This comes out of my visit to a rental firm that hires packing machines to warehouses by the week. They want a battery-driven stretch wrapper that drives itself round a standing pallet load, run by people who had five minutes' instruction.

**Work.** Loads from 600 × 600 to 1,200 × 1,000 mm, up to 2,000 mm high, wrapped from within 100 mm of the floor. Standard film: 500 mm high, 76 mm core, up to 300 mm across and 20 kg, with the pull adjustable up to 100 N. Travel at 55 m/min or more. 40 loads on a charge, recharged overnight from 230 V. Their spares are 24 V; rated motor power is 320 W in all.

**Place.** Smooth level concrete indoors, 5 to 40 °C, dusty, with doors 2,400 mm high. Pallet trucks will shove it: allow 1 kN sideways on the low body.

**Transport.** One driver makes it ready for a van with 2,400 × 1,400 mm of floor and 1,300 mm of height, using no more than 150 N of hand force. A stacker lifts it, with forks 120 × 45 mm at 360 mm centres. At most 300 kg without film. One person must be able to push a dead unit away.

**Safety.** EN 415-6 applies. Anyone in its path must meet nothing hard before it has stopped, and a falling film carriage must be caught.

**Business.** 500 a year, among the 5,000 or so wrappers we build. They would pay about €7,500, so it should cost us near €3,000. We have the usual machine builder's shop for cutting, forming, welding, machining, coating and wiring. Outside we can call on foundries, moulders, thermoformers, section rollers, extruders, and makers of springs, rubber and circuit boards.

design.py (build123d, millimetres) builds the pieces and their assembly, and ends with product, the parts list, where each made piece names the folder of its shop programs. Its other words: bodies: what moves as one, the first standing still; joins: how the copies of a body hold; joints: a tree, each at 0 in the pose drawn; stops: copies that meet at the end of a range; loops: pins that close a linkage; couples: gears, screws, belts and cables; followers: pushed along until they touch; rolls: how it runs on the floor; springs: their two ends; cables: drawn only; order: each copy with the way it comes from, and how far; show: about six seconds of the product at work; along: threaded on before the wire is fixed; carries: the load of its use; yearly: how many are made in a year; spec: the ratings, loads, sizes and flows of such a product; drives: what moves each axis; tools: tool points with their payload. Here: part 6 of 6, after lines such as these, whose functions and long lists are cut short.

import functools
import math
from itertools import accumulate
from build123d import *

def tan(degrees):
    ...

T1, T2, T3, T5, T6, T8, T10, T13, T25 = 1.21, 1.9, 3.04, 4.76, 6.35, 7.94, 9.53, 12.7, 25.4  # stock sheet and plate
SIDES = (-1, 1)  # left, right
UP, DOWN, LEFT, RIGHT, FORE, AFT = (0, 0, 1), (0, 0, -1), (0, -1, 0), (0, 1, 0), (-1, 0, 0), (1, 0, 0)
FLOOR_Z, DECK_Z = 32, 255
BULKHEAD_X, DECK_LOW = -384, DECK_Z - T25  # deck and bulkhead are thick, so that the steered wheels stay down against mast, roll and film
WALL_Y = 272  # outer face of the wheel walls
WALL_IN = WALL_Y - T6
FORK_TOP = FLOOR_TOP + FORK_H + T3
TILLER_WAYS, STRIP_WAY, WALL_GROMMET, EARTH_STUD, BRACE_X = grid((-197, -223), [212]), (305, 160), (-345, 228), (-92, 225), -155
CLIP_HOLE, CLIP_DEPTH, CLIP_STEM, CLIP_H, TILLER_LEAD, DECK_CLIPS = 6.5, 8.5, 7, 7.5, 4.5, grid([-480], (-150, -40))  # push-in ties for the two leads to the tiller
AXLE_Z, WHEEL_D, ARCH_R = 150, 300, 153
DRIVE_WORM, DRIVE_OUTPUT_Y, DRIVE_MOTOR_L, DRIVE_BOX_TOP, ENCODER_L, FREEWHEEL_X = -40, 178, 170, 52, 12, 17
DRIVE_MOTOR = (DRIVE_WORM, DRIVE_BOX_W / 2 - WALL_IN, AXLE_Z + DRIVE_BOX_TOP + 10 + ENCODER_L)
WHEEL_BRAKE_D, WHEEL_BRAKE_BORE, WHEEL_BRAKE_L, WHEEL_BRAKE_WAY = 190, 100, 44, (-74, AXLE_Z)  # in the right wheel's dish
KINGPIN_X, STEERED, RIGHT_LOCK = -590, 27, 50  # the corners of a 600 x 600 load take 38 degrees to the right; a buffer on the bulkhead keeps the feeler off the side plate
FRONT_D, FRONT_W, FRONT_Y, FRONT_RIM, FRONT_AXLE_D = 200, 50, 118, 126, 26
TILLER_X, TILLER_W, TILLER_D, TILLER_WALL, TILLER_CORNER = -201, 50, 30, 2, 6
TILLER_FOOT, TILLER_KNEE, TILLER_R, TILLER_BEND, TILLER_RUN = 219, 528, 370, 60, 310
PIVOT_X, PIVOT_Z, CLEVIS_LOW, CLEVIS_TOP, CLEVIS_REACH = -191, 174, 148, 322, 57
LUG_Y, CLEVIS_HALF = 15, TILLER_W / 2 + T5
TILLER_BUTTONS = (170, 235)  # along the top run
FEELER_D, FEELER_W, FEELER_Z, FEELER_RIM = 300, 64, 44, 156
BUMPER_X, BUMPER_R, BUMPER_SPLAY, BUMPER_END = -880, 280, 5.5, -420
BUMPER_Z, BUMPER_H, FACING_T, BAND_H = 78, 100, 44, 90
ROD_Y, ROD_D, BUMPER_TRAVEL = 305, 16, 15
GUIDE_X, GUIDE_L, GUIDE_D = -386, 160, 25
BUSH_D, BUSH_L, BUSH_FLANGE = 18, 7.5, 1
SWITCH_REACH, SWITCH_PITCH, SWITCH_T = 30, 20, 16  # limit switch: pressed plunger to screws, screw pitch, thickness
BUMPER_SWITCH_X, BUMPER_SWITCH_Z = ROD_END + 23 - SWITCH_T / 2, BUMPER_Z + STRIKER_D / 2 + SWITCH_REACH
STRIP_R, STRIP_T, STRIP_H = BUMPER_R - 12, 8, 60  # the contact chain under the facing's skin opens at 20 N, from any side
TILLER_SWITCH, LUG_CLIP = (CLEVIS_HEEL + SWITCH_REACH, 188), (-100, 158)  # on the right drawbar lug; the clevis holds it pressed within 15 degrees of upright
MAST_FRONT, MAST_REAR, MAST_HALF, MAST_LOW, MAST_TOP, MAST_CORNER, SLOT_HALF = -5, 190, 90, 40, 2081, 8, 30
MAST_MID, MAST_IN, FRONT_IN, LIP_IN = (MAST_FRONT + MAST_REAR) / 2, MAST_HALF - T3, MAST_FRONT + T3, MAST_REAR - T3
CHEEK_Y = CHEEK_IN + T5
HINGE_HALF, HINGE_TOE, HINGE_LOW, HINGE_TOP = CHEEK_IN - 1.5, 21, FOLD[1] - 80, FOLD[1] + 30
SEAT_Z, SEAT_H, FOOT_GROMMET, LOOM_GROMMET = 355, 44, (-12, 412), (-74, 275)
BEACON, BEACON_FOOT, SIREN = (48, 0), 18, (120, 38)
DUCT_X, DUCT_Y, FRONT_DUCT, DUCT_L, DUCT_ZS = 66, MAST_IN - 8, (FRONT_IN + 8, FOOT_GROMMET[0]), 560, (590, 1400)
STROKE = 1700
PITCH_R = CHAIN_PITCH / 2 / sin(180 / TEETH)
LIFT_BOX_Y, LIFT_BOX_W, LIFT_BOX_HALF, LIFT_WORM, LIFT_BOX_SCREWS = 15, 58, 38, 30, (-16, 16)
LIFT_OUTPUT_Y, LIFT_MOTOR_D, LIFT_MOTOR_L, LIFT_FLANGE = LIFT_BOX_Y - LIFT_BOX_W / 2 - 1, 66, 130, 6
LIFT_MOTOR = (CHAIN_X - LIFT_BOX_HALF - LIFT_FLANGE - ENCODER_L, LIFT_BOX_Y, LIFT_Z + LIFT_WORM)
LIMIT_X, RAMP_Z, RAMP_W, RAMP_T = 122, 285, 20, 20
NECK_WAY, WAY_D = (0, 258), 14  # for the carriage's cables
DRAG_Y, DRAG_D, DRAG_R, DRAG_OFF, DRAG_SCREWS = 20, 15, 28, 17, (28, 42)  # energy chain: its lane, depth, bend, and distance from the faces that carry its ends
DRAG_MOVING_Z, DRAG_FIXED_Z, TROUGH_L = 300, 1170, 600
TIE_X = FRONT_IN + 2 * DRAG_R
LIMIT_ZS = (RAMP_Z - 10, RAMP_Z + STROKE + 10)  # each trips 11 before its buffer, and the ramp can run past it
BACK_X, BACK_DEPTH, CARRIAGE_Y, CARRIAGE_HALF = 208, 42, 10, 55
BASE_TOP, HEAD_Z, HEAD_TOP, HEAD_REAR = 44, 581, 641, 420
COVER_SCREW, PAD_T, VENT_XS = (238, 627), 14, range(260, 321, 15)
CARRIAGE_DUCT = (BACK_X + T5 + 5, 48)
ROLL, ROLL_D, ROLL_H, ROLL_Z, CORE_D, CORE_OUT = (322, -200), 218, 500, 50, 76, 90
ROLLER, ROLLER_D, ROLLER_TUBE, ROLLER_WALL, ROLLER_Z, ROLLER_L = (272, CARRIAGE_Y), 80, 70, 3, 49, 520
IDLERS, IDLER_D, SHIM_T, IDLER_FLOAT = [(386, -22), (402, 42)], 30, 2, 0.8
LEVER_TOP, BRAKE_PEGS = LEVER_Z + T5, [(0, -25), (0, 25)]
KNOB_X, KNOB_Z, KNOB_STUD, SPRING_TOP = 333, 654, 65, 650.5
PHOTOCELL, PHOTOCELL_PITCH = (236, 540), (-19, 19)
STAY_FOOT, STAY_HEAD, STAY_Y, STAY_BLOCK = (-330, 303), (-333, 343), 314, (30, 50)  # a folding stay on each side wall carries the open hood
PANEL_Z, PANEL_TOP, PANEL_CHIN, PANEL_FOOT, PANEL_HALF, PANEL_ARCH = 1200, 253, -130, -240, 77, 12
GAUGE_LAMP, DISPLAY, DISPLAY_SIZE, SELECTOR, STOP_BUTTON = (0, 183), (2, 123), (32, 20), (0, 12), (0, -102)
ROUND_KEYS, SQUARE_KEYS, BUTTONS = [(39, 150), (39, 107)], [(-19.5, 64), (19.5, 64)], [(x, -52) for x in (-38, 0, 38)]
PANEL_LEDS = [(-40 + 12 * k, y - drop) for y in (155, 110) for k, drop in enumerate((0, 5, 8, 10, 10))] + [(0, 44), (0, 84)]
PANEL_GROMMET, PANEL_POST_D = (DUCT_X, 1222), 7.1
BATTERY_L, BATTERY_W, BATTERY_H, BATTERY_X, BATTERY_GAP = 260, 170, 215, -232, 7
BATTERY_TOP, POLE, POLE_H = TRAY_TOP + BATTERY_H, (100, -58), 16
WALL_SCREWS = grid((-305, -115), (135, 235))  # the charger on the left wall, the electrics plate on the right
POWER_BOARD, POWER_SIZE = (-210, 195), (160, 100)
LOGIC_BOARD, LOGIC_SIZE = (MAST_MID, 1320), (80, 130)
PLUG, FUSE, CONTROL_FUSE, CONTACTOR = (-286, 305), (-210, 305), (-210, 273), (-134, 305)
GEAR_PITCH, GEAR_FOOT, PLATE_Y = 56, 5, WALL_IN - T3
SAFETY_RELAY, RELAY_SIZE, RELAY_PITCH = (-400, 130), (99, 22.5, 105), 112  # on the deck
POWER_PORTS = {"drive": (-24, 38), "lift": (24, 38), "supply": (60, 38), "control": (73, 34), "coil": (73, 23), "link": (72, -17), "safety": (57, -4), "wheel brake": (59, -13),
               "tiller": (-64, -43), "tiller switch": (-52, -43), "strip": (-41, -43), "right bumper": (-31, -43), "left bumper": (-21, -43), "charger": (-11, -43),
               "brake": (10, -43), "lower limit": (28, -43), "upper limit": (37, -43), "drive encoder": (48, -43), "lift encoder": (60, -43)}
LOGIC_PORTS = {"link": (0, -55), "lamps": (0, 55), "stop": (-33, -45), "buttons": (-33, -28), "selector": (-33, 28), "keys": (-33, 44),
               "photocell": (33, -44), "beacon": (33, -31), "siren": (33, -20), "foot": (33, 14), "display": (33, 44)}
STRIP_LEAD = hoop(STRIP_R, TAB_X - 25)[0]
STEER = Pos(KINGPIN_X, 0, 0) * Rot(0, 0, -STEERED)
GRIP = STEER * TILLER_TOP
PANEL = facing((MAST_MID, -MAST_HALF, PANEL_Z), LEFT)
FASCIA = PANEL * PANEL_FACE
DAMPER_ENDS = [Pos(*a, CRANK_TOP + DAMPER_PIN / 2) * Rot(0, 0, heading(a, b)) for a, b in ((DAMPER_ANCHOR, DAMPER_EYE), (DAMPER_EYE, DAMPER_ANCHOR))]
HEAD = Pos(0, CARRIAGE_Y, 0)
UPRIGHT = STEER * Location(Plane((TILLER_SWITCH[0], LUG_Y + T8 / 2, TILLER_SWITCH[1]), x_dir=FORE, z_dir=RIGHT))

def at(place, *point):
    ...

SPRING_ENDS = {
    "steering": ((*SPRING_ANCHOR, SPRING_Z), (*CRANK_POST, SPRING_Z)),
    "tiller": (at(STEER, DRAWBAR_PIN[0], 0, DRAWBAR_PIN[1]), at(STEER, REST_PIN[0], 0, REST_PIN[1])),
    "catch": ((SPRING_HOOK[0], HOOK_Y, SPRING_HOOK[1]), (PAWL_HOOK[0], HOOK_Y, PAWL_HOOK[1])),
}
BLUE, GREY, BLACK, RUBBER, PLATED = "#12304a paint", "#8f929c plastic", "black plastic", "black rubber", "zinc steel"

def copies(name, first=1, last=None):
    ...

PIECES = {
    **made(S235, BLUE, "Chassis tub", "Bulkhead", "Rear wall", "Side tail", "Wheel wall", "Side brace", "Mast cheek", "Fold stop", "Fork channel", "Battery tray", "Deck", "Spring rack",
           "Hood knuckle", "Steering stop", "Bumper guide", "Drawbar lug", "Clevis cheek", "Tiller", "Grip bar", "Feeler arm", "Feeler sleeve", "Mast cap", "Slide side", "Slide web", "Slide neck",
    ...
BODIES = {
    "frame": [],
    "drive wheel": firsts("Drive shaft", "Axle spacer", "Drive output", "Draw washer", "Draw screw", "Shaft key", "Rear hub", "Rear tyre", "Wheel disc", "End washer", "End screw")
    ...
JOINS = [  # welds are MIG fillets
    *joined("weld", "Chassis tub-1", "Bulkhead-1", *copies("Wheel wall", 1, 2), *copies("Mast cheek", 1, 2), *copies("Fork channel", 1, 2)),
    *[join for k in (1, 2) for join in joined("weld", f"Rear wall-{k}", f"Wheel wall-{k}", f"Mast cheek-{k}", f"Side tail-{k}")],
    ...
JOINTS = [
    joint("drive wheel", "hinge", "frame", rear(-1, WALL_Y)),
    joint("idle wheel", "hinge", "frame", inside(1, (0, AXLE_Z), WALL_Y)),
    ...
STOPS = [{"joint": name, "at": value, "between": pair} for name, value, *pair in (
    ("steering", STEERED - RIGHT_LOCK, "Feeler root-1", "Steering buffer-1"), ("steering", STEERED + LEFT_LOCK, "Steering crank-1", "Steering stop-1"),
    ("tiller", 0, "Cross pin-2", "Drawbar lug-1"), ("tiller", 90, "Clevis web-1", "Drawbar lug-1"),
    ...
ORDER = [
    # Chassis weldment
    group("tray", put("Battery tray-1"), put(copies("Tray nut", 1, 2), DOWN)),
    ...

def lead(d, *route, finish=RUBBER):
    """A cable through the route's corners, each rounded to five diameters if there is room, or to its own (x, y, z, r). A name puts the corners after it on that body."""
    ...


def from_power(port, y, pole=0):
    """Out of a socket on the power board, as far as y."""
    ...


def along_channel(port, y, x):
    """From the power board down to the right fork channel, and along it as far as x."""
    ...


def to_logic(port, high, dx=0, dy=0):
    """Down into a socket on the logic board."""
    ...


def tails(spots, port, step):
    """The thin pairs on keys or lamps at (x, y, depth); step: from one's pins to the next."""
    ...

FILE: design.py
def to_bumper(s):
    """Through the wall's grommet, and down onto a bumper switch."""
    (x, z), socket = WALL_GROMMET, BUMPER_SWITCH_X + SWITCH_T / 2
    return (x, s * ROD_Y, z), (socket, s * ROD_Y, z), (socket, s * ROD_Y, BUMPER_SWITCH_Z + 22)


def to_steering(port, y, x, k):
    """Across the bay at x, through a grommet in the bulkhead and the ties under the deck, down between the paths of yoke and tyres,
    and into the tie on the kingpin's axis, where steering only bends it; k: the lower or the upper lead."""
    (lane, z), off = TILLER_WAYS[k], (k - 0.5) * TILLER_LEAD
    drop, high, low = DECK_CLIPS[0][0] - off, DECK_LOW - CLIP_H, (FRONT_D + FRONT_AXLE_D) / 2 + CLIP_H + off
    bay = *along_channel(port, y, x), (x, lane, LOOM_Z), (-332, lane, LOOM_Z), (-332, lane, z), (BULKHEAD_X - 20, lane, z)
    return *bay, (drop, lane, high), (drop, 0, high), (drop, 0, low), "steering", at(STEER, 20, 0, low), at(STEER, -20, 0, low)


def into_mast(x, y, dy, dz):
    """Up at (x, y), through the grip in the right cheek, and by a slack loop, which follows the fold, into the mast's front wall; dy, dz: the place in the bundle."""
    (grip, low), (lane, z) = [(u + dy, v + dz) for u, v in (LOOM_GROMMET, FOOT_GROMMET)]
    return (x, y, low), (grip, CHEEK_Y + 35, low), (grip, LOOP_Y + dz, low), (grip, LOOP_Y + dz, z), "mast", (-50, lane, z), (RISER_X, lane, z)


def up_front(dy, dz):
    """From the foot's grommet up the front ducts, to where the slide's path ends."""
    x, y = FRONT_DUCT
    return (RISER_X, y + dy, FOOT_GROMMET[1] + dz + 70), (x + 5, y + dy, HINGE_TOP), (x, y + dy, DUCT_ZS[0]), (x, y + dy, OVER_Z)


def drag_loop(y):
    """The energy chain's line from its moving end to its fixed one, with the carriage down."""
    moving, fixed, low = TIE_X + DRAG_OFF, FRONT_IN + DRAG_OFF, DRAG_MOVING_Z - DRAG_R - 10
    return (moving, y, DRAG_MOVING_Z), (moving, y, low, DRAG_R), (fixed, y, low, DRAG_R), "mast", (fixed, y, DRAG_FIXED_Z)


def to_mast(lane, z):
    """From the neck through the energy chain, over the slide's path and down the left duct to the panel's grommet; lane: its place beside the other cable."""
    (_, neck), (x, y), y_in = NECK_WAY, FRONT_DUCT, DRAG_Y + lane
    moving, *loop, fixed = drag_loop(y_in)
    slide = (140 + lane, 0, neck + lane), (140 + lane, 0, 338 + lane), (moving[0], y_in, 338 + lane)
    front = (fixed[0], y_in, fixed[2] + 70), (x, y + 2 + lane, DUCT_ZS[1] - 30), (x, y + 2 + lane, OVER_Z)
    return *slide, *loop, *front, (DUCT_X + 1, lane - DUCT_Y, OVER_Z), (DUCT_X + 1, lane - DUCT_Y, z), (DUCT_X + 1, -MAST_HALF - 22, z)


def into_panel(x, z, lane, port):
    """From the left duct through the panel's grommet, and up beside the logic board."""
    rise = LOGIC_BOARD[1] + LOGIC_PORTS[port][1] - PANEL_Z
    return (x, -DUCT_Y, z), (x, -MAST_HALF - 16, z), at(PANEL, lane, z - PANEL_Z, 16), at(PANEL, lane, rise, 26), *to_logic(port, 19)


# Cable ways
RED, TERMINAL_HALF, LOOM_Z, STUDS = "red plastic", 3.75, FORK_TOP + 3, 13
POLE_FRONT, POLE_REAR, POLE_Y, POLE_Z = BATTERY_X - POLE[0], BATTERY_X + POLE[0], (BATTERY_W + BATTERY_GAP) / 2 - POLE[1], BATTERY_TOP + POLE_H
PLUG_Y, PLUG_PLUS, PLUG_MINUS, PLUG_TOP, PLUG_FOOT = PLATE_Y - 10, PLUG[0] + 8, PLUG[0] - 8, PLUG[1] + 35, PLUG[1] - 35
FUSE_Y, CONTACTOR_Y, CONTACTOR_Z = PLATE_Y - 28, PLATE_Y - 52, CONTACTOR[1] + 20
CHARGER_Y, CHARGER_TOP, CHARGER_REAR = 30 - WALL_IN, WALL_SCREWS[-1][1] + 12, WALL_SCREWS[-1][0] - 12
LOOP_Y, RISER_X, OVER_Z, UNDER_Z = -80, 32, MAST_TOP - 12, MAST_LOW + 14
LIFT_SIDE, RELAY_END, RELAY_TOP = LIFT_BOX_Y - LIFT_MOTOR_D / 2, SAFETY_RELAY[1] + RELAY_SIZE[0] / 2, DECK_Z + RELAY_SIZE[2]

# Rails
#   Battery   two 12 V 60 Ah in series, 24 V, 40 A: through the disconnect plug and the 40 A fuse, 6 mm2; the charger's 8 A come in through the same fuse
#   Mains     230 V, 1.2 A, at the charger's own fused inlet only; its earth goes on to a stud of its own on the chassis
#   VMOT      battery through the contactor, 24 V, 17 A running and 44 A at the peak: both H-bridges, each behind a fuse of its own
#   VBAT      battery through the 3 A control fuse beside the main one, 24 V, 2.4 A, 0.75 mm2, on a 10 A plug that fits only its own socket: contactor coil and both brakes, by the safety relay
#   V24       VBAT through the board's 1 A fuse and the power button, 24 V, 0.45 A: safety relay, both stop channels, sensors, beacon, siren, and the power board's 12 V and 5 V, 55 mA, for gates, current limit, interlocks and encoders
#   +5V       converter on the logic board, 5 V, 0.25 A: controller, display, lamps, keys, selector
# Loads and inputs
#   Drive motor     H-bridge Q1 to Q4 (2 mOhm each), 25 A fuse, held to 34 A by shunt and comparator, 41 A terminal, 2 x 2.5 mm2
#   Lift motor      H-bridge Q5 to Q8, 10 A fuse, held to 10 A (1100 N) likewise, 41 A terminal, 2 x 1.5 mm2; its worm holds the carriage
#   Stop channel A  V24 through the stop button's first contact, foot pad, charger interlock and contact strip to the safety relay
#   Stop channel B  V24 through its second contact, the wheel brake's release switch and both bumper switches to the safety relay
#   Safety relay    either channel opens two force-guided contacts in series, 6 x 0.5 mm2; it closes again only if both, and the contactor's mirror contact, had dropped
#                   The controller reads its output, the strip and the bumper switches apart, and gates shut both bridges or bar forward travel without it
#                   Reset, while held, bridges the foot pad; the bumper is bridged only with the tiller lowered, its reverse button held and the controller's leave
#   Tiller switch   upright it allows the automatic cycle, lowered it feeds the tiller's buttons; a gate bars forward travel without one or the other
#   Contactor coil  safety relay and the COIL switch, which after a stop also keeps that relay off until Reset or reverse is pressed, 0.3 A
#   Drive brake, wheel brake   safety relay and the BRAKE switch, 0.5 and 1.25 A, 2 x 0.5 mm2 each; clamped at 33 V, they grip within 30 ms
#   Limit switches  NC, by their sockets on the power board; each bars its own direction at the lift's gate drivers, and the controller reads it
#   Both encoders, both motor currents, tiller switch and buttons   controller inputs, by the power board and the 30-core link
#   Lap counter     a gyro on the logic board, zeroed while the siren sounds: a lap is 360 degrees of heading round a load of any size, at 60 degrees a second at most
#   Beacon, siren   V24 and the logic board's BEACON and SIREN switches, up the left duct
CABLES = [
    # Supply
    lead(6, *[(POLE_REAR, s * POLE_Y, POLE_Z + rise) for s, rise in ((-1, 0), (-1, 30), (1, 30), (1, 0))]),
    *[lead(6, (POLE_FRONT, s * POLE_Y, POLE_Z), (POLE_FRONT, s * POLE_Y, z), (x, PLUG_Y, z), (x, PLUG_Y, PLUG_TOP), finish=finish)
      for s, x, z, finish in ((1, PLUG_PLUS, 370, RED), (-1, PLUG_MINUS, 385, RUBBER))],
    lead(6, (PLUG_PLUS, PLUG_Y, PLUG_FOOT), (PLUG_PLUS, PLUG_Y, 247), (PLUG_PLUS, 205, 247), *[(FUSE[0] - STUDS, y, FUSE[1]) for y in (205, FUSE_Y)], finish=RED),
    lead(6, *[(FUSE[0] + STUDS, y, FUSE[1]) for y in (FUSE_Y, 186)], *[(CONTACTOR[0] - STUDS, y, CONTACTOR_Z) for y in (186, CONTACTOR_Y)], finish=RED),
    lead(6, *from_power("supply", 205, 1), *[(CONTACTOR[0] + STUDS, y, CONTACTOR_Z) for y in (182, CONTACTOR_Y)], finish=RED),
    lead(6, *from_power("supply", 205, -1), (-200, 188, 270), (PLUG_MINUS, 188, 247), (PLUG_MINUS, PLUG_Y, 247), (PLUG_MINUS, PLUG_Y, PLUG_FOOT)),
    lead(6, *[(FUSE[0] + STUDS, 239, z) for z in (FUSE[1] - 3, CONTROL_FUSE[1] + 3)], finish=RED),
    lead(2.5, *from_power("control", 239), (-137, 239, 254), *[(CONTROL_FUSE[0] - STUDS, 239, z) for z in (254, CONTROL_FUSE[1] - 3)], finish=RED),
    lead(4, *from_power("coil", 232), (-120, 232, 250), (-120, 232, CONTACTOR[1] - 33)),
    lead(6, *along_channel("safety", 206, -355), *[(x, y, RELAY_TOP - 22) for x, y in ((-355, 206), (SAFETY_RELAY[0], 206), (SAFETY_RELAY[0], RELAY_END))]),
    lead(4, (CONTACTOR[0], 228, CONTACTOR[1] + 33), *[(x, y, RELAY_TOP - 9) for x, y in ((CONTACTOR[0], 228), (SAFETY_RELAY[0], 228), (SAFETY_RELAY[0], RELAY_END))]),

    # Charger
    lead(6, *[(-280, CHARGER_Y, z) for z in (CHARGER_TOP, POLE_Z - 6)], *[(x, -POLE_Y, POLE_Z - 6) for x in (-280, POLE_FRONT + 9)]),
    lead(6, *[(-268, CHARGER_Y, z) for z in (CHARGER_TOP, 358)], *[(FUSE[0] + STUDS, 239, z) for z in (358, FUSE[1] + 3)], finish=RED),
    lead(3, (CHARGER_REAR, CHARGER_Y, EARTH_STUD[1]), *[(EARTH_STUD[0] - 6, y, EARTH_STUD[1]) for y in (CHARGER_Y, 1.5 - WALL_IN)], finish="#7fae2e plastic"),
    lead(4, *along_channel("charger", 206, -82), (-82, CHARGER_Y, LOOM_Z), (-82, CHARGER_Y, 180), (CHARGER_REAR, CHARGER_Y, 180)),

    # Motors, brakes and encoders
    lead(8, *from_power("drive", 200), (-170, 200, 135), (-66, 200, 135), (-66, -135, 135), (DRIVE_WORM, -135, 377), (DRIVE_WORM, DRIVE_MOTOR[1] + 40, 377)),
    lead(4, *along_channel("brake", 212, -78), (-78, -160, LOOM_Z), (-78, -160, 422), (DRIVE_WORM, -160, 422), (DRIVE_WORM, DRIVE_MOTOR[1] + 38, 422)),
    lead(5, *from_power("wheel brake", 232), *[(x, y, WHEEL_BRAKE_WAY[1]) for x, y in ((-120, 232), (WHEEL_BRAKE_WAY[0], 232), (WHEEL_BRAKE_WAY[0], WALL_Y))]),
    lead(4, *along_channel("drive encoder", 194, -73), (-73, -152, LOOM_Z), *[(x, y, DRIVE_MOTOR[2] - ENCODER_L / 2) for x, y in ((-73, -152), (DRIVE_WORM, -152), (DRIVE_WORM, DRIVE_MOTOR[1] + 40))]),
    lead(7, *from_power("lift", 215), (-150, 215, 192), (-83, 215, 192), *into_mast(-83, 215, -4, -3), *[(RISER_X, y, z) for y, z in ((-40, 320), (-40, LIFT_MOTOR[2]), (LIFT_SIDE, LIFT_MOTOR[2]))]),
    lead(4, *along_channel("lift encoder", 218, -76), *into_mast(-76, 218, 3, -7), *[(LIFT_MOTOR[0] + ENCODER_L / 2, y, z) for y, z in ((-32, 270), (-32, LIFT_MOTOR[2]), (LIFT_SIDE, LIFT_MOTOR[2]))]),

    # Switches and sensors
    lead(4, *along_channel("left bumper", 200, -88), (-88, -190, LOOM_Z), *[(WALL_GROMMET[0], -190, z) for z in (LOOM_Z, WALL_GROMMET[1])], *to_bumper(-1)),
    lead(4, *along_channel("right bumper", 232, WALL_GROMMET[0]), (WALL_GROMMET[0], 232, WALL_GROMMET[1]), *to_bumper(1)),
    lead(4, *along_channel("strip", 226, WALL_GROMMET[0] - 4), *[(WALL_GROMMET[0] - 4, y, z) for y, z in ((226, WALL_GROMMET[1]), (STRIP_WAY[0], WALL_GROMMET[1]), STRIP_WAY)],
         (BULKHEAD_X - 15, *STRIP_WAY), "bumper", (*STRIP_LEAD, STRIP_WAY[1] + 20), (*STRIP_LEAD, BUMPER_Z + STRIP_H / 2)),
    lead(4, *along_channel("lower limit", 224, -71), *into_mast(-71, 224, 7, -2), (RISER_X, -25, 300), (RISER_X, -25, UNDER_Z), (RISER_X + 15, DUCT_Y - 5, UNDER_Z),
         *[(LIMIT_X + 10, DUCT_Y - 5, z) for z in (UNDER_Z, LIMIT_ZS[0] - 15)]),
    lead(4, *along_channel("upper limit", 230, -62), *into_mast(-62, 230, 8, 4), *up_front(8, 4), (60, 72, OVER_Z), (LIMIT_X + 10, 72, OVER_Z), (LIMIT_X + 10, DUCT_Y, LIMIT_ZS[1] + 15)),
    lead(8.5, *from_power("link", 190), (-92, 190, POWER_BOARD[1] + POWER_PORTS["link"][1]), *into_mast(-92, 190, -5, 5), *up_front(-5, 5),
         *[(DUCT_X - 5, y, z) for y, z in ((-DUCT_Y, OVER_Z), (-DUCT_Y, PANEL_GROMMET[1] - 5), (-131, PANEL_GROMMET[1] - 5))], *to_logic("link", 32, 4)),
    lead(DRAG_D, "carriage", *drag_loop(DRAG_Y), finish=BLACK),  # the energy chain's links are drawn as one round strand
    lead(TILLER_LEAD, *to_steering("tiller switch", 241, -67, 1), *[at(UPRIGHT, -12, v, SWITCH_T / 2) for v in (-50, -15)]),
    lead(TILLER_LEAD, *to_steering("tiller", 236, -94, 0), *[at(STEER, LUG_CLIP[0] + dx, LUG_Y - T8 / 2 - CLIP_H, LUG_CLIP[1]) for dx in (18, -18)], at(STEER, PIVOT_X - 20, 0, PIVOT_Z - 18),
         "tiller", at(STEER, TILLER_X, 0, TILLER_FOOT - 12), (*at(STEER, TILLER_X, 0, TILLER_KNEE + TILLER_R * tan(TILLER_BEND / 2)), TILLER_R), at(GRIP, TILLER_BUTTONS[0] - 8.25, 0, 3)),
    lead(3, "tiller", at(GRIP, TILLER_BUTTONS[0] + 8.25, 0, 3), at(GRIP, TILLER_BUTTONS[1] - 8.25, 0, 3)),
    lead(3, "carriage", *[(PHOTOCELL[0], y, PHOTOCELL[1]) for y in (CARRIAGE_Y + CARRIAGE_HALF, CARRIAGE_DUCT[1])], *[(*CARRIAGE_DUCT, z) for z in (PHOTOCELL[1], NECK_WAY[1] - 1)],
         (226, 0, NECK_WAY[1] - 1, 10), *to_mast(-1, 1217), at(PANEL, LOGIC_PORTS["photocell"][0], 17, 22), *to_logic("photocell", 19)),
    lead(2, "carriage", *[(x, 20, BASE_TOP - T8 - PAD_T / 2) for x in (BACK_X - 6, 195.5)], *[(195.5, y, NECK_WAY[1] + 1.6, 6.5) for y in (20, 0)],
         *to_mast(1.6, 1214), at(PANEL, 47, 14, 22), at(PANEL, 47, 134, 26), *to_logic("foot", 19)),
    lead(3, "mast", (*BEACON, MAST_TOP + T5), (*BEACON, MAST_TOP - 15), (70, -DUCT_Y, MAST_TOP - 15), *into_panel(70, 1226, 56, "beacon")),
    lead(3, "mast", (SIREN[0] - 11, SIREN[1], MAST_TOP - 15), *[(x, y, MAST_TOP - 15) for x, y in ((94, SIREN[1]), (94, -55), (74, -DUCT_Y))], *into_panel(74, 1222, 61, "siren")),

    # Panel
    lead(3, "mast", at(FASCIA, -11, STOP_BUTTON[1], -35), at(FASCIA, -68, STOP_BUTTON[1], -35), at(PANEL, -68, 76, 24), *to_logic("stop", 17)),
    *[lead(3, "mast", at(FASCIA, x, y + 11, -24), at(FASCIA, x, y + 24, -24), at(PANEL, 4 * k - 50, 10, 30), at(PANEL, 4 * k - 62, 96 - 4 * k, 30), *to_logic("buttons", 23, 0, 4 - 4 * k))
      for k, (x, y) in enumerate(BUTTONS)],
    lead(3, "mast", at(FASCIA, 9, SELECTOR[1], -11), at(FASCIA, 26, SELECTOR[1], -11), at(PANEL, 26, 100, 28), *to_logic("selector", 13)),
    lead(3, "mast", *[at(FASCIA, DISPLAY[0] + dx, DISPLAY[1] + 4, -6) for dx in (DISPLAY_SIZE[0] / 2, 24)], *to_logic("display", 20)),
    *tails([(*spot, 0) for spot in SQUARE_KEYS + ROUND_KEYS], "keys", (0, 2.5)),
    *tails([*((*spot, 6) for spot in PANEL_LEDS), (*GAUGE_LAMP, 0)], "lamps", (1.25, 0)),
]


IDLING = {"film roll": ROLL_D, "brake roller": ROLLER_D, "idler 1": -IDLER_D, "idler 2": -IDLER_D, "feeler wheel": FEELER_D, "left front wheel": -FRONT_D, "right front wheel": -FRONT_D}


def wrapping(travel, lift, steering, seconds):
    """The machine has run so far along the load, paying out as much film."""
    spin = {name: -360 * travel / (math.pi * d) for name, d in IDLING.items()}
    return {"move": {"drive wheel": 360 * travel / (math.pi * WHEEL_D), "lift": lift, "steering": steering, **spin}, "seconds": seconds}


product = {
    "name": "Self-propelled pallet stretch wrapper",
    "yearly": 500,  # one model among some 5,000 wrappers a year
    "pieces": PIECES,
    "bodies": BODIES,
    "joins": JOINS,
    "joints": JOINTS,
    "stops": STOPS,
    "loops": [
        {"between": ["damper rod", "steering"], "at": at(DAMPER_ENDS[1], 0, 0, 0), "axis": UP},
        *[{"between": [f"upper stay {k}", "hood"], "at": (STAY_HEAD[0], s * STAY_Y, STAY_HEAD[1]), "axis": RIGHT} for k, s in enumerate(SIDES, 1)],
    ],
    "couples": [
        {"follows": "lift sprocket", "drive": "lift", "ratio": math.degrees(1 / PITCH_R), "between": ["Lift sprocket-1", "Chain anchor-1"], "belt": "Chain-1"},
        {"follows": "top sprocket", "drive": "lift sprocket", "between": ["Top sprocket-1", "Lift sprocket-1"], "belt": "Chain-1"},
    ],
    "followers": [{"joint": "brake lever", "between": ["Brake lever-1", "Release cam-1"], "toward": -1},
                  {"joint": "tiller plunger", "between": ["Tiller plunger-1", "Clevis cheek-2"], "toward": 1},
                  *[{"joint": f"plunger {k}", "between": [f"Switch plunger-{k}", striker], "toward": 1} for k, striker in enumerate(copies("Bumper striker", 1, 2) + 2 * ["Switch ramp-1"], 1)]],
    "rolls": {"along": FORE, "driven_by": "drive wheel",
              "wheels": [["drive wheel", "Rear tyre-1"], ["idle wheel", "Rear tyre-2"]]},
    "springs": [
        *[{"copy": f"{name.title()} spring-1", "from": [fixed, SPRING_ENDS[name][0]], "to": [name, SPRING_ENDS[name][1]]}
          for name, fixed in (("steering", "frame"), ("tiller", "steering"), ("catch", "carriage"))],
        *[{"copy": f"Bumper spring-{k}", "from": ["bumper", (BUMPER_END, s * ROD_Y, BUMPER_Z)], "to": ["frame", (GUIDE_X - BUSH_FLANGE, s * ROD_Y, BUMPER_Z)]} for k, s in enumerate(SIDES, 1)],
        {"copy": "Brake spring-1", "from": ["brake lever", at(HEAD, KNOB_X, 0, LEVER_TOP)], "to": ["brake knob", at(HEAD, KNOB_X, 0, SPRING_TOP)]},
    ],
    "drives": [
        # 0.66 N m x 46.6 x 0.7; 69 rpm on the 300 mm wheel is 65 m/min, and the controller holds it to 58
        {"joint": "drive wheel", "by": ["Drive gearbox-1", "Drive output-1"], "rated": 21, "peak": 60, "speed": 412, "brake": True},
        # 0.6 N m x 65 x 0.45 on the sprocket's 30.5 mm; 24 rpm is 4.6 m/min. Its brake is the worm, which locks itself
        {"joint": "lift", "by": ["Lift gearbox-1", "Lift output-1"], "rated": 570, "peak": 1100, "speed": 77, "brake": True},
    ],
    "tools": [{"on": "Spool foot-1", "at": (*ROLL, ROLL_Z + ROLL_H / 2), "payload_kg": 20}],
    "carries": [{"on": ["Spool foot-1"], "newtons": 200}],
    "cables": CABLES,
    "order": ORDER,
    "show": [
        {"move": {"tiller": 50, "steering": STEERED}, "seconds": 1},
        {"move": {"tiller": 0, "brake knob": -360, "selector": 90}, "seconds": 0.8},
        {"light": True, "seconds": 0.2},
        wrapping(900, STROKE, STEERED, 2.5),
        wrapping(1500, 400, STEERED, 1.7),
        wrapping(1600, 0, 0, 0.8),
    ],
    "spec": {"grams": 225000, "volts": 24, "watts": 320,
             "work": [{"drive": "lift", "by": "motor", "out": "lift", "travel": STROKE, "newtons": 50, "rated": 570}]},  # the heaviest roll weighs 50 N more than the one fitted
}
